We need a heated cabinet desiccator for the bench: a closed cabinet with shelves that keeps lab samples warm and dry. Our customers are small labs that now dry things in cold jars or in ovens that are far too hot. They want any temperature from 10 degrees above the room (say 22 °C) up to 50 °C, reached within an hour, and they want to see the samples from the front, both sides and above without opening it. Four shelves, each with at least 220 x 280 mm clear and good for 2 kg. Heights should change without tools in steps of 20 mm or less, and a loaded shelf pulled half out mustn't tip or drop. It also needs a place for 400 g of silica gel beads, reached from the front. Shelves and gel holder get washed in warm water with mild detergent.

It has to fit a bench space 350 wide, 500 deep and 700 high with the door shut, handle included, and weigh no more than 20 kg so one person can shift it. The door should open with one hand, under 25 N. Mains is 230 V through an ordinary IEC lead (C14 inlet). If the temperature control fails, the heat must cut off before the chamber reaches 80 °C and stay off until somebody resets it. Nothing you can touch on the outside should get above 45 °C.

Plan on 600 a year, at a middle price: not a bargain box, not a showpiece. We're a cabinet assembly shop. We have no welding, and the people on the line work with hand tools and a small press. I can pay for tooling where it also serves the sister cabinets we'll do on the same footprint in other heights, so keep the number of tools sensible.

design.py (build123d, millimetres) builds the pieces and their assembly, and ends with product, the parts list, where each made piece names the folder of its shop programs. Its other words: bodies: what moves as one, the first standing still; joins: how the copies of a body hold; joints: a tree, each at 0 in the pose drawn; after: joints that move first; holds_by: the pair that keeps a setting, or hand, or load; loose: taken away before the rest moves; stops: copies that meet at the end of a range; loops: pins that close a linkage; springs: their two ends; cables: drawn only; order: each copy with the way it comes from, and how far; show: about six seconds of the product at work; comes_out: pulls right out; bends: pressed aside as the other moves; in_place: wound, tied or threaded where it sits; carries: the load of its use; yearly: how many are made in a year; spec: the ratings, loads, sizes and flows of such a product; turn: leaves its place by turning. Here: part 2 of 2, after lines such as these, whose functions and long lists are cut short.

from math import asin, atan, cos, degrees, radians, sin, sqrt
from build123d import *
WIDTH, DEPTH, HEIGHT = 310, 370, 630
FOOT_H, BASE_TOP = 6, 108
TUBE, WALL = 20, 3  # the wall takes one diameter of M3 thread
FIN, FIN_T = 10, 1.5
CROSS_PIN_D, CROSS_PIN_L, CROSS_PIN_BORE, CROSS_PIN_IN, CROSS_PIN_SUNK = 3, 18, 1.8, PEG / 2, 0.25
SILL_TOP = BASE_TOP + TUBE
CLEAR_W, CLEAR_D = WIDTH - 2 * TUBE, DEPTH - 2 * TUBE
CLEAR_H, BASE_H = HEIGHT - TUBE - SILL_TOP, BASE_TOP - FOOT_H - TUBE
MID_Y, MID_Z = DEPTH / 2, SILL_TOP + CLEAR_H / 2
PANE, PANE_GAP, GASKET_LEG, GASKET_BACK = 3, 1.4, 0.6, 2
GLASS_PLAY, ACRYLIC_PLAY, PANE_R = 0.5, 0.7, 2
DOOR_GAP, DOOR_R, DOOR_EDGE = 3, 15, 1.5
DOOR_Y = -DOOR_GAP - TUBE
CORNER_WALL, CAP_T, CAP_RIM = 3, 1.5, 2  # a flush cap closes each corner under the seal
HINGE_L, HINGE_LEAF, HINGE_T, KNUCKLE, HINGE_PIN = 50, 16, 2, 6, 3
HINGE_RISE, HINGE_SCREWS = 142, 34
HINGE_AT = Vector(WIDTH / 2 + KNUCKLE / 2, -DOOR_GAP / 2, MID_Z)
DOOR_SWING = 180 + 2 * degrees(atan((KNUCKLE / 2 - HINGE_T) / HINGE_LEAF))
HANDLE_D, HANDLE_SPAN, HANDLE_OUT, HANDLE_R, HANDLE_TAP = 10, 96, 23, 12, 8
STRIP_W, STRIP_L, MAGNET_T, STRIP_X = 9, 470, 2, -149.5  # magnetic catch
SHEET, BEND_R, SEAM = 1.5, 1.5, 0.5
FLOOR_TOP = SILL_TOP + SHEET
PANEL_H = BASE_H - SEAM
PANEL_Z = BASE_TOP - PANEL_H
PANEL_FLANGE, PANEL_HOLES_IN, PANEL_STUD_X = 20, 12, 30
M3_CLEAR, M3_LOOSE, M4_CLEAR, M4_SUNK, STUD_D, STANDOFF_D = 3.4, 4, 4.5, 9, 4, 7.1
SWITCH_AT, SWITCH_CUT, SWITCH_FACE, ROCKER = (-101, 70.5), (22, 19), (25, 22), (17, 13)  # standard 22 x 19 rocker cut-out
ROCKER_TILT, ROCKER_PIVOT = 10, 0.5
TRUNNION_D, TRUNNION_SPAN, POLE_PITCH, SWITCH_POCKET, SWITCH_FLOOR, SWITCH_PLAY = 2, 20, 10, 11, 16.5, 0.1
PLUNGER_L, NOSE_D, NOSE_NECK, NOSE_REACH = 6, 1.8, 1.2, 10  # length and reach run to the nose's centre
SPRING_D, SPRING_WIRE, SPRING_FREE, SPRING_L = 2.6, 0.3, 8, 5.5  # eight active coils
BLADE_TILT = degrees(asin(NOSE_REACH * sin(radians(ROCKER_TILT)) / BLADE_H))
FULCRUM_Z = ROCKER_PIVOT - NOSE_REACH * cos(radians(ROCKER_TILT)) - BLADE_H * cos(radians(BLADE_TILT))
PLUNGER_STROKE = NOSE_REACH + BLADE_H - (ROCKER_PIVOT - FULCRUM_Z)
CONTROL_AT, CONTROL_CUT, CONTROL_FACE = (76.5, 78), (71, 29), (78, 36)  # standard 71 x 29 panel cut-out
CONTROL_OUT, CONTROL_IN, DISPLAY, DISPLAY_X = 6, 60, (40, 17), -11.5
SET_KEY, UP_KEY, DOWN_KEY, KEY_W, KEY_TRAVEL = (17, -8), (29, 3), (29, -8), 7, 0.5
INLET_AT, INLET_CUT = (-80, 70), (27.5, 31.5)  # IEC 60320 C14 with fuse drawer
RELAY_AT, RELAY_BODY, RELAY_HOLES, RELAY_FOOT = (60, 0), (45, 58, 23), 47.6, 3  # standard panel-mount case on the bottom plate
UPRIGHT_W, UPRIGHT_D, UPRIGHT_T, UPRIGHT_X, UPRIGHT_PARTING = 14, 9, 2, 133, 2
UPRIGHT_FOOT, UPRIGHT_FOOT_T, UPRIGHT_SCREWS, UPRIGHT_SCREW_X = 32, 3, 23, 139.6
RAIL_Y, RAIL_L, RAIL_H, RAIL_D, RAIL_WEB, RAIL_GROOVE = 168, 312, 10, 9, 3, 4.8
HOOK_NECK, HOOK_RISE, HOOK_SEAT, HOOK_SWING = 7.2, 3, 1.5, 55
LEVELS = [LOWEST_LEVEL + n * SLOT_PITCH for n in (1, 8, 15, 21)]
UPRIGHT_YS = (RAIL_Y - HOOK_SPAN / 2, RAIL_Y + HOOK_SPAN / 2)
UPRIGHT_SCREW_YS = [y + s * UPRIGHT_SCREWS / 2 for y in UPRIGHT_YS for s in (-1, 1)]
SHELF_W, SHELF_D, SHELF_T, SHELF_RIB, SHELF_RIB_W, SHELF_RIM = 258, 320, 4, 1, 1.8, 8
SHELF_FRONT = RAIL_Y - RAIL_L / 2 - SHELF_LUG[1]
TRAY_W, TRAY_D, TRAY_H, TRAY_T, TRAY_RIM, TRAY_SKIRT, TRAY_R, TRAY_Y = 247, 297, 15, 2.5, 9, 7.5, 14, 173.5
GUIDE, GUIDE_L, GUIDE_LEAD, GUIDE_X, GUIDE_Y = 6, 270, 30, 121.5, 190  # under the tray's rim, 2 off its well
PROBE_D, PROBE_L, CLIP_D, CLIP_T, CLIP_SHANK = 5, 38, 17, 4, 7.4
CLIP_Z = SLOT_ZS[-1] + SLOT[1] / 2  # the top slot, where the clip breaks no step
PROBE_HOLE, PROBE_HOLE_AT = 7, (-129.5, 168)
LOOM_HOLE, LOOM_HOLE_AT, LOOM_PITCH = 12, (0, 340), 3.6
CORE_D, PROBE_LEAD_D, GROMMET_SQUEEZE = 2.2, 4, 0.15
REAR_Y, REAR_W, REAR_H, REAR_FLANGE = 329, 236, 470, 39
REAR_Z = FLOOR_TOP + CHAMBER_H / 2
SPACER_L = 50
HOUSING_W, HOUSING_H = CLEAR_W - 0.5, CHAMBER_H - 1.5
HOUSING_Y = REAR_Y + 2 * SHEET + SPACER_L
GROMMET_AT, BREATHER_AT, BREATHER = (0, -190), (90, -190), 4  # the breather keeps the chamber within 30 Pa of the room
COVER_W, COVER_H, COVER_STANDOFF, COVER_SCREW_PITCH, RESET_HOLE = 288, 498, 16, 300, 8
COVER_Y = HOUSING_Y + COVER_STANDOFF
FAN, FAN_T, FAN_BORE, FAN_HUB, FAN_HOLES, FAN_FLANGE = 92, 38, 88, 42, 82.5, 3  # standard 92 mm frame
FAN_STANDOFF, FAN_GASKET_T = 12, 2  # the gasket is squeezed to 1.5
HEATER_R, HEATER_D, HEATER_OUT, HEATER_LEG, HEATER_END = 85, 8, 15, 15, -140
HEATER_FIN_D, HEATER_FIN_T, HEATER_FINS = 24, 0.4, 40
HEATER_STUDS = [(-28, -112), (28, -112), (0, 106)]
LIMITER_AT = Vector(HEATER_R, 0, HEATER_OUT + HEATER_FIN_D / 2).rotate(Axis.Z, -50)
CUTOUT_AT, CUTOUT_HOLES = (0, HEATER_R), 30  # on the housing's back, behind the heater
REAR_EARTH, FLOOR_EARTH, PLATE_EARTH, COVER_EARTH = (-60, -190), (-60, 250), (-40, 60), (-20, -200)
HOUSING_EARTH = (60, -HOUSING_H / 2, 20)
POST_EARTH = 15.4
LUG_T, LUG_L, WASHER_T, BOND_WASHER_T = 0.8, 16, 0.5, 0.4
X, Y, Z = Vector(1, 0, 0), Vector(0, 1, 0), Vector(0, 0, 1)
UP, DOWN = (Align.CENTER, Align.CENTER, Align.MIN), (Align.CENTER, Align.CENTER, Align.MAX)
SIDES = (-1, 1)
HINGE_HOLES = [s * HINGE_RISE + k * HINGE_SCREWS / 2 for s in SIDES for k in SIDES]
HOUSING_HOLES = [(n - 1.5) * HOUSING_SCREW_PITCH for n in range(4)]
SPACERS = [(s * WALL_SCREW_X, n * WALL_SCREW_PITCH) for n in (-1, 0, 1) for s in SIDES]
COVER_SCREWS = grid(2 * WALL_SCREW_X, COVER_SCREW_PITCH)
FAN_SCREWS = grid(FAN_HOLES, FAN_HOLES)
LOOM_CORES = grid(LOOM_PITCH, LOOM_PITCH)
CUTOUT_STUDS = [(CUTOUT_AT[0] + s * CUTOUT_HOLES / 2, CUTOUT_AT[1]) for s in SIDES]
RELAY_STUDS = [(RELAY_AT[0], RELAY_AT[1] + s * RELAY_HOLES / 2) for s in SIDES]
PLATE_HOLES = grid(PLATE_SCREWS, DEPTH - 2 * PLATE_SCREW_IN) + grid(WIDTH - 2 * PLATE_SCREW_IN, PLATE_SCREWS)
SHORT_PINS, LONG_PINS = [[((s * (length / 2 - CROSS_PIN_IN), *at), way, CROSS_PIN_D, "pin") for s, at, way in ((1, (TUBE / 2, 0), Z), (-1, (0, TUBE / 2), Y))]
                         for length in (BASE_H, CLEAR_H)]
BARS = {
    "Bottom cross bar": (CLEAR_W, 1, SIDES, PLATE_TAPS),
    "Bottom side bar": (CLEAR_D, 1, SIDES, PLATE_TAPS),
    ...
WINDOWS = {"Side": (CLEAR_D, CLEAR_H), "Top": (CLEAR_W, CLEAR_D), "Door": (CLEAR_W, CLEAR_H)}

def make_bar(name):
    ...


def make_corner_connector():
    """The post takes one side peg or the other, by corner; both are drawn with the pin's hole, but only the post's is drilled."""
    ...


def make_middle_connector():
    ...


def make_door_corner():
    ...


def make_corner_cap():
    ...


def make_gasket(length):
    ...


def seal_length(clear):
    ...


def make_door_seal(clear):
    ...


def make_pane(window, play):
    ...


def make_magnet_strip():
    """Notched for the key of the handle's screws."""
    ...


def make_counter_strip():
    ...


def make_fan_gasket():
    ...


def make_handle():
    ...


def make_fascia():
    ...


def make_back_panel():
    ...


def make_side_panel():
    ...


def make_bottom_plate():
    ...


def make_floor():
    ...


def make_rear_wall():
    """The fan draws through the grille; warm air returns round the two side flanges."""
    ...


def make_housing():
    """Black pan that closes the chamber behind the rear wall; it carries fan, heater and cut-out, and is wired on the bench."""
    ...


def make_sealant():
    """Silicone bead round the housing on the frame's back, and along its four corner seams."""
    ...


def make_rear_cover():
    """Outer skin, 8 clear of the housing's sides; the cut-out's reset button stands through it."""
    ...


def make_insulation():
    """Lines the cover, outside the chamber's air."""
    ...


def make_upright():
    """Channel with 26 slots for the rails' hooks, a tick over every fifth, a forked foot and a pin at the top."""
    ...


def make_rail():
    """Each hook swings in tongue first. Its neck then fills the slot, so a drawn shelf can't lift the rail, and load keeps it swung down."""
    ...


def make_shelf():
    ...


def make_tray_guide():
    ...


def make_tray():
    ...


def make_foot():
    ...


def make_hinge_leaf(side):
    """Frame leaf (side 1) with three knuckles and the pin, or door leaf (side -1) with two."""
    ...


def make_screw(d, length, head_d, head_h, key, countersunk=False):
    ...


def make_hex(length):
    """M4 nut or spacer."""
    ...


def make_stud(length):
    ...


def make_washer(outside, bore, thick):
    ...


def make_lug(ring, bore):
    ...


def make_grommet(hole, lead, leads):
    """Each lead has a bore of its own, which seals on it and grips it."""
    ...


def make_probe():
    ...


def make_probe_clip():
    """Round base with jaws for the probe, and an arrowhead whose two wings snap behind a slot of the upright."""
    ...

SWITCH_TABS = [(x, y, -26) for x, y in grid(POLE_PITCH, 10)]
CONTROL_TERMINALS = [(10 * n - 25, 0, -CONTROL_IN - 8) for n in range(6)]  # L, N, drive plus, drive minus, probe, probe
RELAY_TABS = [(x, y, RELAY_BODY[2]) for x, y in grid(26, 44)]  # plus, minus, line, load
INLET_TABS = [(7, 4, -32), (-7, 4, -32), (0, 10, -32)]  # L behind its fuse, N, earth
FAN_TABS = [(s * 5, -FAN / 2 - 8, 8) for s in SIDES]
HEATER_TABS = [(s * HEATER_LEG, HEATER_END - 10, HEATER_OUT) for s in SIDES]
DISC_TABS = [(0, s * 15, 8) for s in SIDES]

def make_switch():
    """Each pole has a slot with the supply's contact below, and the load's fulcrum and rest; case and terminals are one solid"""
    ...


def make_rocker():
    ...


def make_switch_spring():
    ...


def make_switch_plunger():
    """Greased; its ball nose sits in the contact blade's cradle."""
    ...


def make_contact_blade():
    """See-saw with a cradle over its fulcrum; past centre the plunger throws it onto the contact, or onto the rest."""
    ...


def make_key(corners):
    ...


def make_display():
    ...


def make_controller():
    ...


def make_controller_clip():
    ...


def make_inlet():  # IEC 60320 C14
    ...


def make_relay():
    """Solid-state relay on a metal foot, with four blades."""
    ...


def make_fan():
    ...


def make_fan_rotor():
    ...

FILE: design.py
def make_heater():
    """Finned sheathed element round the fan's outlet, with its flange and stay; of the fin's 120 turns (0.12 m2) every third is drawn"""
    knee = Vector(HEATER_LEG + 10, -sqrt((HEATER_R + 10) ** 2 - (HEATER_LEG + 10) ** 2))
    with BuildPart() as heater:
        with BuildLine():
            leg = Line((HEATER_LEG, HEATER_END, HEATER_OUT), (HEATER_LEG, knee.Y, HEATER_OUT))
            bend = TangentArc(leg @ 1, knee.normalized() * HEATER_R + Z * HEATER_OUT, tangent=leg % 1)
            ring = TangentArc(bend @ 1, (0, HEATER_R, HEATER_OUT), tangent=bend % 1)
        with BuildSketch(Plane((HEATER_LEG, HEATER_END, HEATER_OUT), z_dir=Y)):
            Circle(HEATER_D / 2)
        sweep()
        mirror(about=Plane.YZ)
        for width, y, foot in ((72, HEATER_STUDS[0][1] - 13, 20), (12, HEATER_R - SHEET / 2, 28)):
            with Locations((0, y, 0)):
                Box(width, SHEET, HEATER_OUT + 10, align=(Align.CENTER, Align.MIN, Align.MIN))
                Box(width, foot, SHEET, align=(Align.CENTER, Align.MIN, Align.MIN))
        with Locations(HEATER_STUDS):
            Hole(M4_CLEAR / 2)
        with Locations(HEATER_TABS):
            Box(4.8, 11, 0.8, align=(Align.CENTER, Align.MIN, Align.CENTER))
        with Locations(LIMITER_AT):  # saddle brazed on the fins
            Cylinder(9, 3, align=DOWN)
        with Locations([Plane(half @ (n / HEATER_FINS), z_dir=half % (n / HEATER_FINS))
                        for half in (ring, ring.mirror(Plane.YZ)) for n in range(1, HEATER_FINS, 2)]):
            Cylinder(HEATER_FIN_D / 2, HEATER_FIN_T)
    return heater.part


def make_limiter():
    """Bimetal disc switch with two blades."""
    with BuildPart() as limiter:
        Cylinder(8, 11, align=UP)
        with Locations([(0, 0.75 * y, z) for _, y, z in DISC_TABS]):
            Box(4.8, 7.5, 0.8)
    return limiter.part


def make_cutout():
    """The same switch with a flange and a reset button."""
    with BuildPart() as cutout:
        add(make_limiter())
        with BuildSketch():
            SlotCenterToCenter(CUTOUT_HOLES, 9)
        extrude(amount=1)
        Cylinder(2.5, COVER_STANDOFF + 1, align=UP)
        with GridLocations(CUTOUT_HOLES, 0, 2, 1):
            Hole(M4_CLEAR / 2)
    return cutout.part


# ---------------------------------------------------------------- Places
def place(at, y, z):
    """Puts a piece's origin at a point, with its y and z axes along two directions."""
    return Plane(Vector(at), x_dir=y.cross(z), z_dir=z).location


def facing(at, z):
    return Plane(Vector(at), z_dir=z).location


def corner_place(at, z, a, b):
    """Puts a corner piece with its x and y axes along a and b, whichever way round fits."""
    return place(at, b, z) if a.cross(b) == z else place(at, a, z)


def rim(window, size, z=0):
    """The middles of a rectangle's bottom, top, left and right edges, y pointing inward."""
    return [window * Location((0, 0, z), turn) * Pos(0, -size[k] / 2) for turn, k in ((0, 1), (180, 1), (-90, 0), (90, 0))]


CORNERS = [(sx, sy) for sy in SIDES for sx in SIDES]  # front left, front right, rear left, rear right


def plan(sx, sy, z, inset=0):
    return sx * (WIDTH / 2 - inset), MID_Y + sy * (DEPTH / 2 - inset), z


DOOR = place((0, DOOR_Y, MID_Z), Z, Y)
GLAZING = {  # each at the inner face of its fins, z pointing into the chamber
    "left": ("Side", place((FIN_T - WIDTH / 2, MID_Y, MID_Z), Z, X)),
    "right": ("Side", place((WIDTH / 2 - FIN_T, MID_Y, MID_Z), Z, -X)),
    "top": ("Top", place((0, MID_Y, HEIGHT - FIN_T), Y, -Z)),
    "door": ("Door", DOOR * Pos(0, 0, FIN_T)),
}
GASKET_EDGES = [(where, WINDOWS[kind][n // 2], edge) for where, (kind, at) in GLAZING.items() for n, edge in enumerate(rim(at, WINDOWS[kind]))]
GASKETS = {"Short gasket": CLEAR_W, "Medium gasket": CLEAR_D, "Long gasket": CLEAR_H}
DOOR_EDGES = rim(DOOR, (WIDTH, CLEAR_H + 2 * TUBE))
SEAL_EDGES = rim(DOOR, (seal_length(CLEAR_W), seal_length(CLEAR_H)), TUBE)
PANELS = [place(plan(sx, sy, PANEL_Z, FIN_T), Z, Vector(-sx, -sy)) for sx, sy in ((0, -1), (0, 1), (-1, 0), (1, 0))]
PLATE, FLOOR = Pos(0, MID_Y, FOOT_H - SHEET), Pos(0, 0, SILL_TOP)
SHORT_POSTS = [place(plan(sx, sy, BASE_TOP - BASE_H / 2), *(X * -sx, Y * -sy)[::sx * sy]) for sx, sy in CORNERS]
CHAMBER_POSTS = [place(plan(sx, sy, MID_Z), Y * -sy, X * -sx) for sx, sy in CORNERS]
CROSS_PINS = [post * facing(Vector(at) + way * CROSS_PIN_SUNK, way) for posts, pins in ((SHORT_POSTS, SHORT_PINS), (CHAMBER_POSTS, LONG_PINS))
              for post in posts for at, way, *_ in pins]
DOOR_CORNERS = [corner_place((sx * (WIDTH - TUBE) / 2, DOOR_Y + TUBE / 2, MID_Z + sz * (CLEAR_H + TUBE) / 2), Y, X * -sx, Z * -sz) for sx, sz in CORNERS]
REAR, HOUSING, COVER = place((0, REAR_Y, REAR_Z), Z, Y), place((0, HOUSING_Y, REAR_Z), Z, -Y), place((0, COVER_Y, REAR_Z), Z, -Y)
PLENUM, BACK = HOUSING * Pos(0, 0, SHEET), place((0, HOUSING_Y, REAR_Z), Z, Y)  # the housing's inner and outer face
FAN_AT = BACK * Pos(0, 0, -FAN_STANDOFF - FAN_T)
LIMITER, CUTOUT = PLENUM * Pos(LIMITER_AT), BACK * Pos(*CUTOUT_AT)
SWITCH = place((SWITCH_AT[0], FIN_T, SWITCH_AT[1]), Z, -Y)
ROCKER_AT = SWITCH * Pos(0, 0, ROCKER_PIVOT) * Rot(-ROCKER_TILT, 0, 0)
PLUNGERS = [ROCKER_AT * Pos(s * POLE_PITCH / 2, 0, -NOSE_REACH) for s in SIDES]
BLADES = [SWITCH * Pos(s * POLE_PITCH / 2, 0, FULCRUM_Z) * Rot(BLADE_TILT, 0, 0) for s in SIDES]
CONTROL = place((CONTROL_AT[0], FIN_T, CONTROL_AT[1]), Z, -Y)
INLET = place((INLET_AT[0], DEPTH - FIN_T, INLET_AT[1]), Z, Y)
RELAY = PLATE * Pos(*RELAY_AT, SHEET)
KEYS = CONTROL * Pos(0, 0, CONTROL_OUT - 1.2)
HINGES = [Pos(HINGE_AT + Z * s * HINGE_RISE) for s in SIDES]
HANDLE_AT = Vector(TUBE / 2 - WIDTH / 2, DOOR_Y, MID_Z)
PROBE_AT = Vector(CLIP_T + PROBE_D / 2 - UPRIGHT_X, UPRIGHT_YS[0], CLIP_Z)
EARTHS = [  # fascia, back, left, right, bottom plate, floor, rear wall, housing, rear cover
    *[panel * place((PANEL_STUD_X, PANEL_H, PANEL_HOLES_IN), -X, -Y) for panel in PANELS],
    PLATE * Pos(*PLATE_EARTH), FLOOR * Pos(*FLOOR_EARTH, SHEET) * Rot(180, 0, 0), REAR * Pos(*REAR_EARTH), HOUSING * place(HOUSING_EARTH, Z, Y),
    COVER * Pos(*COVER_EARTH),
]
BONDS = [panel * facing((0, PANEL_H - SHEET, PANEL_HOLES_IN), -Y) for panel in PANELS]
POST_EARTHS = [post * place((0, TUBE, POST_EARTH), -Z, Y) for post in SHORT_POSTS]
BOND_SEATS = BONDS + [at * Pos(0, 0, LUG_T) for at in POST_EARTHS]
HOUSING_FIXINGS = [facing((s * HOUSING_W / 2, DEPTH - TUBE / 2, MID_Z + z), X * -s) for s in SIDES for z in HOUSING_HOLES]
FAN_SEATS = [HOUSING * Pos(*at, FAN_STANDOFF + FAN_FLANGE) for at in FAN_SCREWS]
NUT_SEATS = [PLENUM * Pos(*at, SHEET) for at in HEATER_STUDS] + [BACK * Pos(*at, 1) for at in CUTOUT_STUDS]
NUT_SEATS += [PLATE * Pos(*at, SHEET + RELAY_FOOT) for at in RELAY_STUDS]

if __name__ == "__main__":
    bar = {name: make_bar(name) for name in BARS}
    gasket = {length: make_gasket(length) for length in GASKETS.values()}
    corner, middle, door_corner, foot = make_corner_connector(), make_middle_connector(), make_door_corner(), make_foot()
    side_acrylic, side_glass, side_panel = make_pane("Side", ACRYLIC_PLAY), make_pane("Side", GLASS_PLAY), make_side_panel()
    cross_seal, upright_seal = make_door_seal(CLEAR_W), make_door_seal(CLEAR_H)
    corner_cap, tray_guide = make_corner_cap(), make_tray_guide()
    upright, rail, shelf = make_upright(), make_rail(), make_shelf()
    frame_leaf, door_leaf, arrow_key = make_hinge_leaf(1), make_hinge_leaf(-1), make_key(3)
    switch_spring, switch_plunger, contact_blade = make_switch_spring(), make_switch_plunger(), make_contact_blade()
    button_m3, button_m4 = make_screw(3, 8, 5.7, 1.65, 2), make_screw(4, 8, 7.6, 2.2, 2.5)
    sunk_m3, sunk_m4 = make_screw(3, 6, 6.72, 1.86, 2, countersunk=True), make_screw(4, 25, 8.96, 2.48, 2.5, countersunk=True)
    washer, bond_washer = make_washer(8, 4.3, WASHER_T), make_washer(6, 3.2, BOND_WASHER_T)
    cross_pin = make_washer(CROSS_PIN_D, CROSS_PIN_BORE, CROSS_PIN_L)
    nut, spacer, stud, lug, post_lug = make_hex(3.2), make_hex(SPACER_L), make_stud(10), make_lug(8, 4.3), make_lug(5.5, 3.2)
    fan_standoff, cover_standoff = make_washer(STANDOFF_D, STUD_D, FAN_STANDOFF), make_washer(STANDOFF_D, STUD_D, COVER_STANDOFF)
    outer, inner = Pos(0, 0, GASKET_LEG), Pos(0, 0, GASKET_LEG + PANE + PANE_GAP)
    assembly = Compound(children=[
        *[corner_place(plan(sx, sy, z, TUBE / 2), X * -sx, Y * -sy, up) * corner for z, up in ((FOOT_H + TUBE / 2, Z), (HEIGHT - TUBE / 2, -Z)) for sx, sy in CORNERS],  # Corner connector
        *[place(plan(sx, sy, BASE_TOP + TUBE / 2, TUBE / 2), Z * sx * sy, X * -sx) * middle for sx, sy in CORNERS],  # Middle connector
        *[Pos(plan(sx, sy, FOOT_H, TUBE / 2)) * foot for sx, sy in CORNERS],  # Foot
        *[place(plan(0, s, FOOT_H), Z, Y * -s) * bar["Bottom cross bar"] for s in SIDES],  # Bottom cross bar
        *[place(plan(s, 0, FOOT_H), Z, X * -s) * bar["Bottom side bar"] for s in SIDES],  # Bottom side bar
        *[at * bar["Short post"] for at in SHORT_POSTS],  # Short post
        *[place(plan(0, s, BASE_TOP), Z, Y * -s) * bar["Sill"] for s in SIDES],  # Sill
        place(plan(-1, 0, BASE_TOP), Z, X) * bar["Middle bar left"],  # Middle bar left-1
        place(plan(1, 0, BASE_TOP), Z, -X) * bar["Middle bar right"],  # Middle bar right-1
        CHAMBER_POSTS[0] * bar["Front post"],  # Front post-1
        CHAMBER_POSTS[1] * bar["Hinge post"],  # Hinge post-1
        *[at * bar["Rear post"] for at in CHAMBER_POSTS[2:]],  # Rear post
        *[at * cross_pin for at in CROSS_PINS],  # Cross pin
        *[at * bar["Cross bar"] for at in [place(plan(0, s, HEIGHT), Y * -s, -Z) for s in SIDES] + DOOR_EDGES[:2]],  # Cross bar
        place(plan(-1, 0, HEIGHT), -Z, X) * bar["Top bar left"],  # Top bar left-1
        place(plan(1, 0, HEIGHT), -Z, -X) * bar["Top bar right"],  # Top bar right-1
        DOOR_EDGES[3] * bar["Handle stile"],  # Handle stile-1
        DOOR_EDGES[2] * bar["Hinge stile"],  # Hinge stile-1
        *[at * door_corner for at in DOOR_CORNERS],  # Door corner
        *[at * Pos(0, 0, TUBE / 2 - CAP_T) * corner_cap for at in DOOR_CORNERS],  # Corner cap
        *[GLAZING[side][1] * outer * side_acrylic for side in ("left", "right")],  # Side acrylic
        *[GLAZING[side][1] * inner * side_glass for side in ("left", "right")],  # Side glass
        GLAZING["top"][1] * outer * make_pane("Top", ACRYLIC_PLAY),  # Top acrylic-1
        GLAZING["top"][1] * inner * make_pane("Top", GLASS_PLAY),  # Top glass-1
        GLAZING["door"][1] * outer * make_pane("Door", ACRYLIC_PLAY),  # Door acrylic-1
        GLAZING["door"][1] * inner * make_pane("Door", GLASS_PLAY),  # Door glass-1
        *[at * gasket[length] for _, length, at in GASKET_EDGES if length == CLEAR_W],  # Short gasket
        *[at * gasket[length] for _, length, at in GASKET_EDGES if length == CLEAR_D],  # Medium gasket
        *[at * gasket[length] for _, length, at in GASKET_EDGES if length == CLEAR_H],  # Long gasket
        *[at * cross_seal for at in SEAL_EDGES[:2]],  # Cross seal
        *[at * upright_seal for at in SEAL_EDGES[2:]],  # Upright seal
        place((STRIP_X, -DOOR_GAP, MID_Z), X, Y) * make_magnet_strip(),  # Magnet strip-1
        place((STRIP_X, 0, MID_Z), X, -Y) * make_counter_strip(),  # Counter strip-1
        place(HANDLE_AT, X, -Y) * make_handle(),  # Handle-1
        *[facing(HANDLE_AT + Y * TUBE + Z * s * HANDLE_SPAN / 2, Y) * sunk_m4 for s in SIDES],  # Handle screw, thread lock
        *[at * frame_leaf for at in HINGES],  # Frame leaf
        *[at * door_leaf for at in HINGES],  # Door leaf
        *[facing((WIDTH / 2 + HINGE_T, y, MID_Z + z), X) * sunk_m3 for y in (TUBE / 2, DOOR_Y + TUBE / 2) for z in HINGE_HOLES],  # Hinge screw, thread lock
        PANELS[0] * make_fascia(),  # Fascia-1
        PANELS[1] * make_back_panel(),  # Back panel-1
        *[at * side_panel for at in PANELS[2:]],  # Side panel
        *[at * post_lug for at in POST_EARTHS],  # Post lug
        *[at * bond_washer for at in BOND_SEATS],  # Bond washer
        *[at * Pos(0, 0, BOND_WASHER_T) * button_m3 for at in BOND_SEATS],  # Bond screw
        PLATE * make_bottom_plate(),  # Bottom plate-1
        *[PLATE * facing((x, y, 0), -Z) * button_m3 for x, y in PLATE_HOLES],  # Plate screw
        FLOOR * make_floor(),  # Floor-1
        *[place((s * (UPRIGHT_X + UPRIGHT_D), y, FLOOR_TOP), Z, X * -s) * upright for s in SIDES for y in UPRIGHT_YS],  # Upright
        *[Pos(s * UPRIGHT_SCREW_X, y, FLOOR_TOP + UPRIGHT_FOOT_T) * button_m3 for s in SIDES for y in UPRIGHT_SCREW_YS],  # Upright screw
        *[place((s * UPRIGHT_X, RAIL_Y, z), Z, X * -s) * rail for z in LEVELS for s in SIDES],  # Rail
        *[Pos(0, SHELF_FRONT + SHELF_D / 2, z - RAIL_GROOVE / 2) * shelf for z in LEVELS],  # Shelf
        Pos(0, TRAY_Y, FLOOR_TOP) * make_tray(),  # Tray-1
        *[place((s * GUIDE_X, GUIDE_Y, FLOOR_TOP + GUIDE / 2), X * -s, Z) * tray_guide for s in SIDES],  # Tray guide
        REAR * make_rear_wall(),  # Rear wall-1
        HOUSING * make_housing(),  # Housing-1
        HOUSING * make_sealant(),  # Sealant-1
        *[at * Pos(0, 0, SHEET) * button_m3 for at in HOUSING_FIXINGS],  # Housing screw
        *[HOUSING * Pos(*at) * stud for at in SPACERS + HEATER_STUDS],  # Housing stud
        *[BACK * Pos(*at, -SHEET) * stud for at in CUTOUT_STUDS],  # Cut-out stud
        *[PLENUM * Pos(*at) * spacer for at in SPACERS],  # Spacer
        *[REAR * facing(at, -Z) * button_m4 for at in SPACERS],  # Wall screw
        COVER * make_rear_cover(),  # Rear cover-1
        COVER * Pos(0, 0, SHEET) * make_insulation(),  # Insulation-1
        *[BACK * Pos(*at, -SHEET) * cover_standoff for at in COVER_SCREWS],  # Cover standoff
        *[COVER * facing(at, -Z) * button_m4 for at in COVER_SCREWS],  # Cover screw
        FAN_AT * make_fan(),  # Fan-1
        FAN_AT * make_fan_rotor(),  # Fan rotor-1
        FAN_AT * Pos(0, 0, -FAN_GASKET_T) * make_fan_gasket(),  # Fan gasket-1
        *[HOUSING * Pos(*at) * fan_standoff for at in FAN_SCREWS],  # Fan standoff
        *[at * Pos(0, 0, WASHER_T) * button_m4 for at in FAN_SEATS],  # Fan screw
        PLENUM * make_heater(),  # Heater-1
        LIMITER * make_limiter(),  # Limiter-1
        CUTOUT * make_cutout(),  # Thermal cut-out-1
        *[at * washer for at in FAN_SEATS + NUT_SEATS],  # Lock washer
        *[at * Pos(0, 0, WASHER_T) * nut for at in NUT_SEATS],  # Nut
        *[at * stud for at in EARTHS],  # Earth stud
        *[at * Pos(0, 0, SHEET) * lug for at in EARTHS],  # Earth lug
        *[at * Pos(0, 0, SHEET + LUG_T) * washer for at in EARTHS],  # Toothed washer
        *[at * Pos(0, 0, SHEET + LUG_T + WASHER_T) * nut for at in EARTHS],  # Earth nut
        FLOOR * Pos(*PROBE_HOLE_AT) * make_grommet(PROBE_HOLE, PROBE_LEAD_D, [(0, 0)]),  # Probe grommet-1
        FLOOR * Pos(*LOOM_HOLE_AT) * make_grommet(LOOM_HOLE, CORE_D, LOOM_CORES),  # Loom grommet-1
        HOUSING * Pos(*GROMMET_AT) * make_grommet(LOOM_HOLE, CORE_D, LOOM_CORES[:3]),  # Housing grommet-1
        place((-UPRIGHT_X, UPRIGHT_YS[0], CLIP_Z), Z, X) * make_probe_clip(),  # Probe clip-1
        facing(PROBE_AT, Y) * make_probe(),  # Temperature probe-1
        SWITCH * make_switch(),  # Mains switch-1
        ROCKER_AT * make_rocker(),  # Rocker-1
        *[at * Pos(0, 0, PLUNGER_L) * switch_spring for at in PLUNGERS],  # Switch spring
        *[at * switch_plunger for at in PLUNGERS],  # Switch plunger
        *[at * contact_blade for at in BLADES],  # Contact blade
        CONTROL * make_controller(),  # Controller-1
        CONTROL * Pos(0, 0, -SHEET) * make_controller_clip(),  # Controller clip-1
        KEYS * Pos(DISPLAY_X, 0, -KEY_TRAVEL) * make_display(),  # Display-1
        KEYS * Pos(*SET_KEY) * make_key(4),  # Set key-1
        *[KEYS * at * arrow_key for at in (Location(UP_KEY), Location(DOWN_KEY, 180))],  # Arrow key
        INLET * make_inlet(),  # Mains inlet-1
        RELAY * make_relay(),  # Solid-state relay-1
        *[PLATE * Pos(*at) * stud for at in RELAY_STUDS],  # Relay stud
    ])


# ---------------------------------------------------------------- Product
def copies(name, first, last=None):
    return [f"{name}-{n}" for n in range(first, (last or first) + 1)]


def made(material, finish, *names):
    return {name: {"folder": name.lower().replace(" ", "_"), "material": material, "finish": finish} for name in names}


def bought(what, *names, **more):
    return {name: {"bought": what, **more} for name in names}


def put(names, way=None, travel=30):
    step = {"put": [names] if isinstance(names, str) else names}
    return step | {"from": way, "travel": travel} if way else step


def group(name, *steps):
    return {"group": name, "steps": list(steps)}


def gaskets_of(where):
    """Bottom, top, left and right gasket of one window."""
    names = {length: iter(copies(name, 1, 6)) for name, length in GASKETS.items()}
    return [name for window, name in [(w, next(names[length])) for w, length, _ in GASKET_EDGES] if window == where]


def glazing_group(where, number):
    kind, at = GLAZING[where]
    outward = [-Plane(edge).y_dir for edge in rim(at, WINDOWS[kind])]
    strips = gaskets_of(where)
    return group(f"{where} glazing", put(strips[0]), put([f"{kind} glass-{number}", f"{kind} acrylic-{number}"], -outward[0]),
                 *[put(strip, way) for strip, way in zip(strips[1:], outward[1:])])


# Rings: four corner pieces, two cross bars, left and right bar
RINGS = {
    "bottom": (copies("Corner connector", 1, 4), copies("Bottom cross bar", 1, 2), copies("Bottom side bar", 1, 2)),
    "middle": (copies("Middle connector", 1, 4), copies("Sill", 1, 2), ["Middle bar left-1", "Middle bar right-1"]),
    "top": (copies("Corner connector", 5, 8), copies("Cross bar", 1, 2), ["Top bar left-1", "Top bar right-1"]),
    "door": (copies("Door corner", 1, 4), copies("Cross bar", 3, 4), ["Handle stile-1", "Hinge stile-1"]),
}
LONG_POSTS = ["Front post-1", "Hinge post-1", *copies("Rear post", 1, 2)]
PINNING = [put(f"Cross pin-{n}", -Plane(at).z_dir) for n, at in enumerate(CROSS_PINS, 1)]  # two for each post, short posts first
PANEL_COPIES = ["Fascia-1", "Back panel-1", *copies("Side panel", 1, 2)]
EARTHED = [*PANEL_COPIES, "Bottom plate-1", "Floor-1", "Rear wall-1", "Housing-1", "Rear cover-1"]
SEALS = copies("Cross seal", 1, 2) + copies("Upright seal", 1, 2)
FORWARD_STUDS = copies("Housing stud", 1, 9) + copies("Fan standoff", 1, 4)
BACKWARD_STUDS = copies("Cut-out stud", 1, 2) + copies("Cover standoff", 1, 4)
GLASSES = {"left": "Side glass-1", "right": "Side glass-2", "top": "Top glass-1", "door": "Door glass-1"}


def ring_groups(name, way, *later):
    """Each side bar takes its two corners; the cross bars and any glazing go between the two sides."""
    corners, cross, sides = RINGS[name]
    halves = [group(f"{name} side {k + 1}", put(sides[k]), put(corners[k], -way), put(corners[k + 2], way)) for k in (0, 1)]
    glazing = [put(f"@{name} glazing", X, WIDTH)] if name in GLAZING else []
    return [*halves, group(f"{name} ring", put(f"@{name} side 1"), put(cross, X), *glazing, put(f"@{name} side 2", X), *later)]


def earthed(n, *later):
    """A sheet with its earth stud, lug, washer and nut."""
    way = Plane(EARTHS[n]).z_dir
    return group(f"earthed {n + 1}", put(EARTHED[n]), put(f"Earth stud-{n + 1}", -way, 12),
                 *[put(f"{name}-{n + 1}", way, 12) for name in ("Earth lug", "Toothed washer", "Earth nut")], *later)


def earthed_post(n):
    """A short post with its earth lug, washer and screw."""
    way = Plane(POST_EARTHS[n]).z_dir
    return group(f"post {n + 1}", put(f"Short post-{n + 1}"),
                 *[put(name, way, 15) for name in (f"Post lug-{n + 1}", f"Bond washer-{n + 5}", f"Bond screw-{n + 5}")])


def point(at, local):
    return (at * Pos(local)).position


def wire(colour, *points, d=CORE_D):
    ways = [(Vector(b) - Vector(a)).normalized() for a, b in zip([points[0], *points], [*points[1:], points[-1]])]
    return {"d": d, "finish": f"{colour} rubber", "through": [["cabinet", Vector(p), way] for p, way in zip(points, ways)]}


def act(name, joint, grip, at, by, curve):
    return {"act": name, "joint": joint, "from": curve[0][0], "to": curve[-1][0], "grip": grip, "at": at, "hold": "Foot-1",
            "by": by, "curve": curve, "source": "worked"}


def loom(n):
    """Way of core n up through the floor's grommet."""
    x, y, _ = Vector(LOOM_HOLE_AT) + Vector(LOOM_CORES[n])
    return [(x, y, z) for z in (BASE_TOP - 15, SILL_TOP - 8, SILL_TOP, SILL_TOP + 10, SILL_TOP + 25)]


def to_back(n):
    """Way of core n out through the housing's grommet."""
    return [point(HOUSING * Pos(*GROMMET_AT), (*LOOM_CORES[n], z)) for z in (16, 6, 0, -5)]


L_IN, N_IN, EARTH_IN = [point(INLET, tab) for tab in INLET_TABS]
SWITCH_L_IN, SWITCH_N_IN, LIVE, NEUTRAL = [point(SWITCH, tab) for tab in SWITCH_TABS]
CONTROL_L, CONTROL_N, DRIVE_PLUS, DRIVE_MINUS, PROBE_A, PROBE_B = [point(CONTROL, tab) for tab in CONTROL_TERMINALS]
RELAY_PLUS, RELAY_MINUS, RELAY_IN, RELAY_OUT = [point(RELAY * Pos(0, 0, 8), tab) for tab in RELAY_TABS]
FAN_L, FAN_N = [point(FAN_AT, tab) for tab in FAN_TABS]
HEATER_N, HEATER_L = [point(PLENUM, tab) for tab in HEATER_TABS]
LIMITER_OUT, LIMITER_IN = [point(LIMITER, tab) for tab in DISC_TABS]
CUTOUT_IN, CUTOUT_OUT = [point(CUTOUT, tab) for tab in DISC_TABS]
BACK_WAY = HOUSING_Y + 2.5  # between housing and insulation
PROBE_LEAD = [PROBE_AT + Y * PROBE_L / 2, PROBE_AT + Y * 30, (-131, 125, 583), (-135, 168, 579), (-138, 187, 562), (-138, 186, 536),
              (-138, 186, 430), (-138, 186, 310), (-138, 186, 192), (-138, 186, 166), (-133, 174, 145),  # down behind the rails
              (*PROBE_HOLE_AT, FLOOR_TOP + 5), (*PROBE_HOLE_AT, SILL_TOP - 8), (-100, 160, 95), (80, 120, 90)]
LUGS = [point(at, (LUG_L, 0, SHEET + 1.8)) for at in EARTHS]
POST_LUGS = [point(at, (LUG_L, 0, 1.8)) for at in POST_EARTHS]
SHELF_OUT, SHELF_GRIP_X, DOOR_OPEN = 330, 60, 110
HANDLE_GRIP, SHELF_GRIP = HANDLE_AT - Y * HANDLE_OUT, (SHELF_GRIP_X, SHELF_FRONT + 3, LEVELS[2] - RAIL_GROOVE / 2 + SHELF_T)
TRAY_GRIP = (0, TRAY_Y - TRAY_D / 2 + 3, FLOOR_TOP + TRAY_H - 2)
SEAL_SEATS = list(zip(SEALS, ["Sill-1", "Cross bar-1", "Hinge post-1", "Front post-1"]))
DOOR_FORCES = ["Magnet strip-1", *SEAL_SEATS]
SHELF_FORCES = [["Shelf-3", "Rail-5"], ["Shelf-3", "Rail-6"]]
SWITCH_SPRINGS = copies("Switch spring", 1, 2)
SWITCH_NAME = ("two-pole rocker switch 250 V 10 A with green lamp, cut-out 22 x 19, operating force 5 N, "
               f"with compression springs {SPRING_WIRE} x {SPRING_D} x {SPRING_FREE}, free length {SPRING_FREE}, 0.82 N/mm")
FAN_NAME = "axial fan 92 x 38, 230 V 14 W, 85 m3/h, 75 Pa, all metal, 90 C"
HEATER_NAME = "finned ring heater 230 V 850 W with self-resetting limiter 180 C"
CONTROL_NAME = "digital PID thermostat 230 V with 12 V drive output, output limit and LED display, cut-out 71 x 29"

product = {
    "name": "Heated cabinet desiccator",
    "yearly": 600,
    "pieces": {
        **made("aluminium 6063-T6", "anodised aluminium", *BARS, "Tray guide"),
        **made("PA6-GF30", "#1c1c20 plastic", "Corner connector", "Middle connector", "Door corner", "Rail"),
        **made("ABS", "#1c1c20 plastic", "Corner cap"),
        **made("PBT-GF30", "#1c1c20 plastic", "Upright"),
        **made("PBT-GF30", "white plastic", "Tray"),
        **made("acrylic", "clear", "Side acrylic", "Top acrylic", "Door acrylic", "Shelf"),
        **made("soda-lime glass toughened", "clear", "Side glass", "Top glass", "Door glass"),
        **made("silicone", "#c4cccc rubber", *GASKETS),
        **made("foam", "black rubber", "Fan gasket"),  # closed-cell silicone foam
        **made("aluminium 5052-H32", "#e8eae8 paint", "Fascia", "Back panel", "Side panel", "Bottom plate", "Floor", "Rear wall", "Rear cover"),
        **made("aluminium 5052-H32", "black paint", "Housing"),
        **made("foam", "grey rubber", "Insulation"),  # self-adhesive melamine foam, flame retardant, for 180 C
        **made("galvanised steel DX51D", "zinc steel", "Counter strip"),
        **made("stainless steel 304", "black paint", "Handle"),
        **bought("self-adhesive square rubber foot 19 x 6", "Foot", material="rubber", finish="black rubber"),
        **bought("butt hinge 50 x 32 x 2", "Frame leaf", "Door leaf", material="stainless steel 304", finish="stainless steel"),
        **bought("self-adhesive flexible ferrite magnet strip 9 x 2 x 470, pull 20 N", "Magnet strip", finish="#303030 plastic", grams=31),
        **bought("self-adhesive EPDM foam lip seal 6 x 4.5 for a gap of 3, cut to length", "Cross seal", "Upright seal", material="foam", finish="black rubber"),
        **bought("ISO7380 M3x8", "Upright screw", "Housing screw", "Plate screw", "Bond screw", material="stainless steel 304", finish="blackened steel"),
        **bought("ISO7380 M4x8", "Wall screw", "Cover screw", "Fan screw", material="stainless steel 304", finish="stainless steel"),
        **bought("ISO10642 M4x25", "Handle screw, thread lock", material="stainless steel 304", finish="stainless steel"),
        **bought("toothed lock washer DIN 6798 A 4.3", "Toothed washer", "Lock washer", material="stainless steel 304", finish="stainless steel"),
        **bought("toothed lock washer DIN 6798 A 3.2", "Bond washer", material="stainless steel 304", finish="stainless steel"),
        **bought("neutral-cure silicone sealant for 180 C, 35 ml", "Sealant", material="silicone", finish="black rubber"),
        **bought("ISO10642 M3x6", "Hinge screw, thread lock", material="stainless steel 304", finish="stainless steel"),
        **bought("ISO4032 M4", "Nut", "Earth nut"),
        **bought("slotted spring pin ISO 8752 3x18", "Cross pin", material="stainless steel 304", finish="stainless steel"),
        # Studs are clinched in before their sheet is coated, and only their flush heads are painted
        **bought("STUD M4x10", "Earth stud", "Relay stud", finish="#e8eae8 paint"),
        **bought("STUD M4x10", "Housing stud", "Cut-out stud", finish="black paint"),
        **bought("STANDOFF M4x12", "Fan standoff"),
        **bought("STANDOFF M4x16", "Cover standoff"),
        **bought("hexagon spacer M4 x 50, tapped at both ends", "Spacer", material="stainless steel 304", finish="stainless steel",
                 threads=[{"male": False, "d": 4, "pitch": 0.7, "from": [0, 0, a], "to": [0, 0, b]} for a, b in ((0, 12), (SPACER_L, SPACER_L - 12))]),
        **bought("ring terminal M4 for the earth wire", "Earth lug", material="copper", finish="tin"),
        **bought("ring terminal M3 for the earth wire", "Post lug", material="copper", finish="tin"),
        **bought("silicone sealing grommet 7 for a lead of 4", "Probe grommet", material="silicone", finish="#c4cccc rubber"),
        **bought("silicone sealing grommet 12 for four cores of 2.2", "Loom grommet", material="silicone", finish="black rubber"),
        **bought("silicone sealing grommet 12 for three cores of 2.2", "Housing grommet", material="silicone", finish="black rubber"),
        **bought("push-mount clip for 5 mm", "Probe clip", material="PA6", finish="black plastic"),
        **bought("NTC temperature sensor 5 x 38, two-core lead", "Temperature probe", finish="stainless steel", grams=6),
        # The fan moves 38 m3/h through the grille, and stands upstream of the heater. The controller pulses the heater through the
        # solid-state relay every 5 s; its output limit is locked at 25 %, so that limiter and cut-out stay shut in use.
        # With the relay shorted the limiter holds the fins, and the cut-out latches off as the chamber reaches 70 C.
        **bought(FAN_NAME, "Fan", finish="black paint", grams=280),
        **bought(FAN_NAME, "Fan rotor", finish="black paint", grams=120),
        **bought(HEATER_NAME, "Heater", material="stainless steel 304", finish="stainless steel", grams=400),
        **bought(HEATER_NAME, "Limiter", material="ceramic steatite", finish="white", grams=6),
        **bought("ceramic-bodied bimetal thermal cut-out 250 V 10 A, 80 C, manual reset", "Thermal cut-out", material="ceramic steatite", finish="white", grams=8),
        **bought(SWITCH_NAME, "Mains switch", finish="black plastic", grams=8),
        **bought(SWITCH_NAME, "Rocker", finish="#35e02a plastic", grams=1),
        **bought(SWITCH_NAME, "Switch spring", material="spring steel", finish="steel"),
        **bought(SWITCH_NAME, "Switch plunger", material="PA6-GF30 V0", finish="white plastic"),
        **bought(SWITCH_NAME, "Contact blade", material="copper", finish="silver"),
        **bought(CONTROL_NAME, "Controller", finish="black plastic", grams=150),
        **bought(CONTROL_NAME, "Display", finish="#24282c plastic", grams=1),
        **bought(CONTROL_NAME, "Set key", "Arrow key", finish="#3cb496 plastic", grams=0.2),
        **bought("solid-state relay 230 V 10 A, zero-crossing, input 4 to 32 V DC, 58 x 45 x 23", "Solid-state relay", finish="black plastic", grams=90),
        **bought("ratchet mounting clip for a 71 x 29 panel instrument", "Controller clip", material="PA6", finish="black plastic"),
        **bought("IEC C14 mains inlet 250 V 10 A with fuse T 5 A, snap-in", "Mains inlet", finish="black plastic", grams=15),
    },

    "bodies": {
        "cabinet": [],
        "door": [*sum(RINGS["door"], []), *copies("Corner cap", 1, 4), "Door acrylic-1", "Door glass-1", *gaskets_of("door"), *SEALS, "Magnet strip-1", "Handle-1",
                 *copies("Handle screw, thread lock", 1, 2), *copies("Door leaf", 1, 2), *copies("Hinge screw, thread lock", 5, 8)],
        **{f"shelf {n}": [f"Shelf-{n}"] for n in range(1, 5)},
        "tray": ["Tray-1"], "rotor": ["Fan rotor-1"], "rocker": ["Rocker-1", *SWITCH_SPRINGS],
        **{f"plunger {n}": [f"Switch plunger-{n}"] for n in (1, 2)}, **{f"blade {n}": [f"Contact blade-{n}"] for n in (1, 2)},
        "set key": ["Set key-1"], "up key": ["Arrow key-1"], "down key": ["Arrow key-2"],
    },
    "joins": [
        *[[corner, bar, "press"] for corners, cross, sides in RINGS.values() for k, corner in enumerate(corners) for bar in (cross[k // 2], sides[k % 2])],
        *[[RINGS[ring][0][k], post, "press"] for rings, posts in ((("bottom", "middle"), copies("Short post", 1, 4)), (("middle", "top"), LONG_POSTS))
          for ring in rings for k, post in enumerate(posts)],
        *[[f"Cross pin-{2 * n + k}", post, "press"] for n, post in enumerate(copies("Short post", 1, 4) + LONG_POSTS) for k in (1, 2)],
        *[[f"Foot-{n}", f"Corner connector-{n}", "glue"] for n in range(1, 5)],
        *[["Floor-1", bar, "glue"] for bars in RINGS["middle"][1:] for bar in bars],  # bedded in silicone all round
        *[[seal, bar, "glue"] for seal, bar in zip(SEALS, ["Cross bar-3", "Cross bar-4", "Hinge stile-1", "Handle stile-1"])],
        ["Magnet strip-1", "Handle stile-1", "glue"], ["Counter strip-1", "Front post-1", "glue"],
        # Silicone adhesive bonds the gaskets to the glass and to each other, so that each window slides in as one; the acrylic is free to grow
        *[[strip, glass, "glue"] for where, glass in GLASSES.items() for strip in gaskets_of(where)],
        *[[a, b, "glue"] for where in GLASSES for a in gaskets_of(where)[:2] for b in gaskets_of(where)[2:]],
        *[[f"Corner cap-{n}", f"Door corner-{n}", "glue"] for n in range(1, 5)],
        *[[guide, "Floor-1", "glue"] for guide in copies("Tray guide", 1, 2)],
        *[["Sealant-1", piece, "glue"] for piece in ("Housing-1", "Sill-2", "Cross bar-2", *copies("Rear post", 1, 2))],
        ["Insulation-1", "Rear cover-1", "glue"], ["Fan gasket-1", "Fan-1", "glue"],
        *[[part, "Housing-1", "press"] for part in FORWARD_STUDS + BACKWARD_STUDS],
        *[[f"Earth stud-{n + 1}", sheet, "press"] for n, sheet in enumerate(EARTHED)],
        *[[part, "Bottom plate-1", "press"] for part in copies("Relay stud", 1, 2)],
        *[[f"Rail-{n + 1}", f"Upright-{2 * (n % 2) + k}", "rests"] for n in range(8) for k in (1, 2)],
        ["Mains switch-1", "Fascia-1", "snap"], ["Controller clip-1", "Controller-1", "clamp"], ["Mains inlet-1", "Back panel-1", "snap"],
        ["Probe clip-1", "Upright-1", "snap"], ["Temperature probe-1", "Probe clip-1", "clamp"],
    ],
    "joints": [
        # The door swings freely; shut, it is held by its magnet strip, which is also its stop there
        {"name": "door", "type": "hinge", "on": "cabinet", "moves": "door", "at": HINGE_AT, "axis": Z, "range": [0, DOOR_SWING], "holds_by": "hand"},
        *[{"name": f"shelf {n + 1}", "type": "slide", "on": "cabinet", "moves": f"shelf {n + 1}", "at": [0, RAIL_Y, z], "axis": -Y,
           "range": [0, SHELF_OUT], "after": {"door": DOOR_OPEN}, "comes_out": True} for n, z in enumerate(LEVELS)],
        # The tray is carried off by hand once it leaves the floor, half way along this slide
        {"name": "tray", "type": "slide", "on": "cabinet", "moves": "tray", "at": [0, TRAY_Y, FLOOR_TOP], "axis": -Y,
         "range": [0, 2 * SHELF_OUT], "after": {"door": DOOR_OPEN}, "loose": True},
        {"name": "fan", "type": "hinge", "on": "cabinet", "moves": "rotor", "at": FAN_AT.position, "axis": Y},
        {"name": "mains", "type": "hinge", "on": "cabinet", "moves": "rocker", "at": point(SWITCH, (0, 0, ROCKER_PIVOT)), "axis": X,
         "range": [0, 2 * ROCKER_TILT], "holds_by": ["Rocker-1", "Mains switch-1"]},
        *[{"name": f"plunger {n}", "type": "slide", "on": "rocker", "moves": f"plunger {n}", "at": at.position, "axis": Plane(at).z_dir,
           "range": [0, PLUNGER_STROKE]} for n, at in enumerate(PLUNGERS, 1)],
        *[{"name": f"blade {n}", "type": "hinge", "on": "cabinet", "moves": f"blade {n}", "at": at.position, "axis": -X,
           "range": [0, 2 * BLADE_TILT]} for n, at in enumerate(BLADES, 1)],
        *[{"name": key, "type": "slide", "on": "cabinet", "moves": key, "at": point(KEYS, at), "axis": Y, "range": [0, KEY_TRAVEL]}
          for key, at in (("set key", SET_KEY), ("up key", UP_KEY), ("down key", DOWN_KEY))],
    ],
    "stops": [
        {"joint": "door", "at": DOOR_SWING, "between": ["Door leaf-1", "Frame leaf-1"]},
        *[{"joint": f"shelf {n}", "at": 0, "between": [f"Shelf-{n}", f"Rail-{2 * n}"]} for n in range(1, 5)],
        *[{"joint": "mains", "at": at, "between": ["Contact blade-1", "Mains switch-1"]} for at in (0, 2 * ROCKER_TILT)],
    ],
    "loops": [{"between": [f"plunger {n}", f"blade {n}"], "at": at.position, "axis": X} for n, at in enumerate(PLUNGERS, 1)],
    "springs": [{"copy": f"Switch spring-{n}", "from": [f"plunger {n}", point(at, Z * PLUNGER_L)], "to": ["rocker", point(at, Z * (PLUNGER_L + SPRING_L))]}
                for n, at in enumerate(PLUNGERS, 1)],
    "bends": SEAL_SEATS + [(seal, corner) for seal in SEALS for corner in RINGS["middle"][0][:2] + RINGS["top"][0][:2]],
    "cables": [
        wire("black", *PROBE_LEAD, PROBE_A, d=PROBE_LEAD_D), wire("black", *PROBE_LEAD, PROBE_B),  # two cores in one sheath
        # Cores are silicone insulated, for 180 C
        wire("brown", L_IN, (-110, 200, 50), SWITCH_L_IN),
        wire("blue", N_IN, (-100, 200, 50), SWITCH_N_IN),
        wire("brown", LIVE, (-90, 70, 80), (40, 100, 78), CONTROL_L),
        wire("blue", NEUTRAL, (-80, 70, 72), (50, 105, 72), CONTROL_N),
        # The relay's leads are long enough to lower the bottom plate
        wire("brown", CONTROL_L, (20, 130, 70), (5, 220, 65), (35, 230, 58), RELAY_IN),
        wire("red", DRIVE_PLUS, (100, 110, 66), (95, 185, 68), (55, 180, 60), RELAY_PLUS),
        wire("white", DRIVE_MINUS, (112, 110, 62), (115, 185, 62), (82, 180, 54), RELAY_MINUS),
        wire("brown", LIVE, (-80, 100, 82), (-10, 300, 80), *loom(0), (3, 340, 250), FAN_L),
        wire("blue", NEUTRAL, (-60, 100, 74), (-6, 300, 72), *loom(2), (-15, 360, 195), HEATER_N),
        wire("blue", HEATER_N, (-20, 352, 208), (-10, 340, 240), FAN_N),
        wire("black", RELAY_OUT, (85, 225, 60), (90, 290, 70), (10, 300, 80), *loom(3), *to_back(2), (-4, BACK_WAY, 205), (-4, BACK_WAY, 320), (-4, BACK_WAY, 425), CUTOUT_IN),
        wire("black", CUTOUT_OUT, (18, 388, 474), (26, BACK_WAY, 440), (12, BACK_WAY, 320), (12, BACK_WAY, 195), *to_back(1)[::-1],
             (40, 345, 215), (75, 340, 290), (68, 341, 328), LIMITER_IN),
        wire("black", LIMITER_OUT, (52, 344, 255), (30, 355, 208), HEATER_L),
        # Earth runs to a stud on each sheet and a screw on each short post; the bottom and middle rings and the rear posts take it
        # from their screws. All lie on bare pads.
        wire("green", EARTH_IN, (-75, 300, 95), LUGS[5]),
        wire("green", LUGS[5], (-15, 280, 95), (8, 325, 85), *loom(1), (30, 352, 150), LUGS[7]),
        wire("green", LUGS[7], (90, 350, 160), (80, 345, 215), (40, 338, 200), LUGS[6]),
        wire("green", LUGS[7], (25, 360, 160), *to_back(0), LUGS[8]),
        *[wire("green", LUGS[k // 2], plan(sx, sy, 92, 35), POST_LUGS[k]) for k, (sx, sy) in enumerate(CORNERS)],
        wire("green", EARTH_IN, (-40, 315, 88), LUGS[1]),
        *[wire("green", LUGS[a], via, LUGS[b]) for a, via, b in ((1, (-50, 280, 90), 2), (2, (-60, 100, 95), 0), (0, (20, 130, 97), 3), (3, (40, 280, 40), 4))],
    ],
    "order": [
        *ring_groups("bottom", Y), put("@bottom ring"), put(copies("Foot", 1, 4), -Z),
        *[earthed_post(n) for n in range(4)], put([f"@post {n}" for n in range(1, 5)], Z),
        *[earthed(n) for n in range(4)], put([f"@earthed {n}" for n in range(1, 5)], Z, BASE_TOP),
        *ring_groups("middle", Y), put("@middle ring", Z), *PINNING[:8],
        *[{"put": [f"{name}-{n + 1}"], "path": [Z * -12, Plane(panel).z_dir * 40, Z * -BASE_TOP]}
          for name in ("Bond washer", "Bond screw") for n, panel in enumerate(PANELS)],
        earthed(5, put(["Probe grommet-1", "Loom grommet-1"], Z)), put("@earthed 6", Z, 50),
        put(copies("Upright", 1, 2), X), put(copies("Upright", 3, 4), -X), put(copies("Upright screw", 1, 8), Z, 12), put(copies("Tray guide", 1, 2), Z),
        put(LONG_POSTS, Z),
        glazing_group("left", 1), glazing_group("right", 2), put(["@left glazing", "@right glazing"], Z, CLEAR_H),
        glazing_group("top", 1), *ring_groups("top", Y), put("@top ring", Z), *PINNING[8:],
        earthed(7, put(FORWARD_STUDS, Y, 15), put(BACKWARD_STUDS, -Y, 20), put("Housing grommet-1", Y), put(copies("Spacer", 1, 6), -Y, 50),
                put(["Fan-1", "Fan rotor-1"], -Y, 40),
                *[{"put": [f"{name}-{n}", f"{name}-{n + 2}"], "path": [Y * -12, way * 15, Y * -40]}
                  for name in ("Lock washer", "Fan screw") for n, way in ((1, -X), (2, X))],
                put("Fan gasket-1", -Y), put(["Heater-1", "Limiter-1"], -Y, 60), put(copies("Lock washer", 5, 7), -Y, 60), put(copies("Nut", 1, 3), -Y, 60),
                put("Thermal cut-out-1", Y), put(copies("Lock washer", 8, 9), Y), put(copies("Nut", 4, 5), Y)),
        put("@earthed 8", Y, 50), put(copies("Housing screw", 1, 4), X, 12), put(copies("Housing screw", 5, 8), -X, 12),
        {"put": ["Sealant-1"], "in_place": "poured"},
        earthed(8, put("Insulation-1", -Y)), put("@earthed 9", Y), put(copies("Cover screw", 1, 4), Y, 12),
        earthed(6), put("@earthed 7", -Y, HOUSING_Y), put(copies("Wall screw", 1, 6), -Y, 12),
        put("Probe clip-1", X), put("Temperature probe-1", -Y, 25),
        put(["Mains switch-1", "Rocker-1", *SWITCH_SPRINGS, *copies("Switch plunger", 1, 2), *copies("Contact blade", 1, 2)], -Y),
        put(["Controller-1", "Display-1", "Set key-1", *copies("Arrow key", 1, 2)], -Y, 80),
        {"put": ["Controller clip-1"], "path": [Y * 75, Z * -BASE_TOP]}, put("Mains inlet-1", Y, 40),
        earthed(4, put(copies("Relay stud", 1, 2), -Z, 12), put("Solid-state relay-1", Z), put(copies("Lock washer", 10, 11), Z), put(copies("Nut", 6, 7), Z)),
        put("@earthed 5", -Z, 40), put(copies("Plate screw", 1, 8), -Z, 12),
        *[put(f"Rail-{2 * n + k + 1}", X * -s, 20) | {"turn": {"at": [s * UPRIGHT_X, RAIL_Y, z + RAIL_H / 2], "axis": Y * s, "angle": HOOK_SWING}}
          for n, z in enumerate(LEVELS) for k, s in enumerate(SIDES)],
        put("Tray-1", -Y, SHELF_OUT), put(copies("Shelf", 1, 4), -Y, SHELF_OUT), put("Counter strip-1", -Y),
        glazing_group("door", 1),
        *ring_groups("door", Z, put(copies("Corner cap", 1, 4), Y), put("Handle-1", -Y), put(copies("Handle screw, thread lock", 1, 2), Y),
                     put("Magnet strip-1", Y), *[put(seal, Y) for seal in SEALS]),
        put("@door ring", -Y), *[put([f"Frame leaf-{n}", f"Door leaf-{n}"], X) for n in (1, 2)], put(copies("Hinge screw, thread lock", 1, 8), X, 12),
    ],
    "show": [
        {"move": {"door": DOOR_OPEN}, "seconds": 1.3}, {"move": {"shelf 3": 170}, "seconds": 0.9}, {"move": {"shelf 3": 0}, "seconds": 0.8},
        {"move": {"door": 0}, "seconds": 1.3}, {"move": {"up key": KEY_TRAVEL}, "seconds": 0.2}, {"move": {"up key": 0}, "seconds": 0.2},
        {"light": True, "seconds": 0.3}, {"move": {"fan": 1080}, "seconds": 1.2, "steady": True},
    ],
    "carries": [{"on": [f"Shelf-{n}"], "newtons": 25} for n in range(1, 5)],
    "spec": {
        "size": [WIDTH + KNUCKLE, None, HEIGHT], "grams": 16000,
        "volts": 230, "watts": 850, "hot": {"Heater-1": 170},
        "range_c": [-20, 70],  # what the chamber's materials bear; the set range ends at 60
        "wetted": [*copies("Shelf", 1, 4), "Tray-1"], "meets": ["water"],
        "acts": [
            act("door open", "door", "Handle-1", HANDLE_GRIP, DOOR_FORCES, [[0, 15], [0.2, 4], [0.6, 2], [2, 0.8], [5, 0.4], [DOOR_OPEN, 0.3]]),
            act("draw a shelf", "shelf 3", "Shelf-3", SHELF_GRIP, SHELF_FORCES, [[0, 1.4], [5, 1], [SHELF_D / 2, 1.2]]),
            act("push the shelf home", "shelf 3", "Shelf-3", SHELF_GRIP, SHELF_FORCES, [[SHELF_D / 2, 1.4], [5, 1], [0, 2]]),
            act("draw the desiccant tray", "tray", "Tray-1", TRAY_GRIP, [["Tray-1", "Floor-1"]], [[0, 1.1], [5, 0.8], [TRAY_D / 2, 0.8]]),
            act("push the tray home", "tray", "Tray-1", TRAY_GRIP, [["Tray-1", "Floor-1"]], [[TRAY_D / 2, 1.1], [5, 0.8], [0, 0.8]]),
            act("shut the door", "door", "Handle-1", HANDLE_GRIP, DOOR_FORCES, [[DOOR_OPEN, 0.3], [5, 0.2], [2, -0.2], [0.6, -1.5], [0.2, -3.5], [0, -14]]),
            act("switch the mains", "mains", "Rocker-1", point(SWITCH, (0, -5, 4)), SWITCH_SPRINGS,
                [[0, 5.3], [5, 2.6], [ROCKER_TILT, 0.4], [15, -1.6], [2 * ROCKER_TILT, -3.3]]),
            *[act("key press", key, copy, point(KEYS, (*at, 2)), ["snap dome of the bought controller"], [[0, 0], [0.3, 3], [0.4, 1.5], [KEY_TRAVEL, 3]])
              for key, copy, at in (("set key", "Set key-1", SET_KEY), ("up key", "Arrow key-1", UP_KEY))],
        ],
    },
}
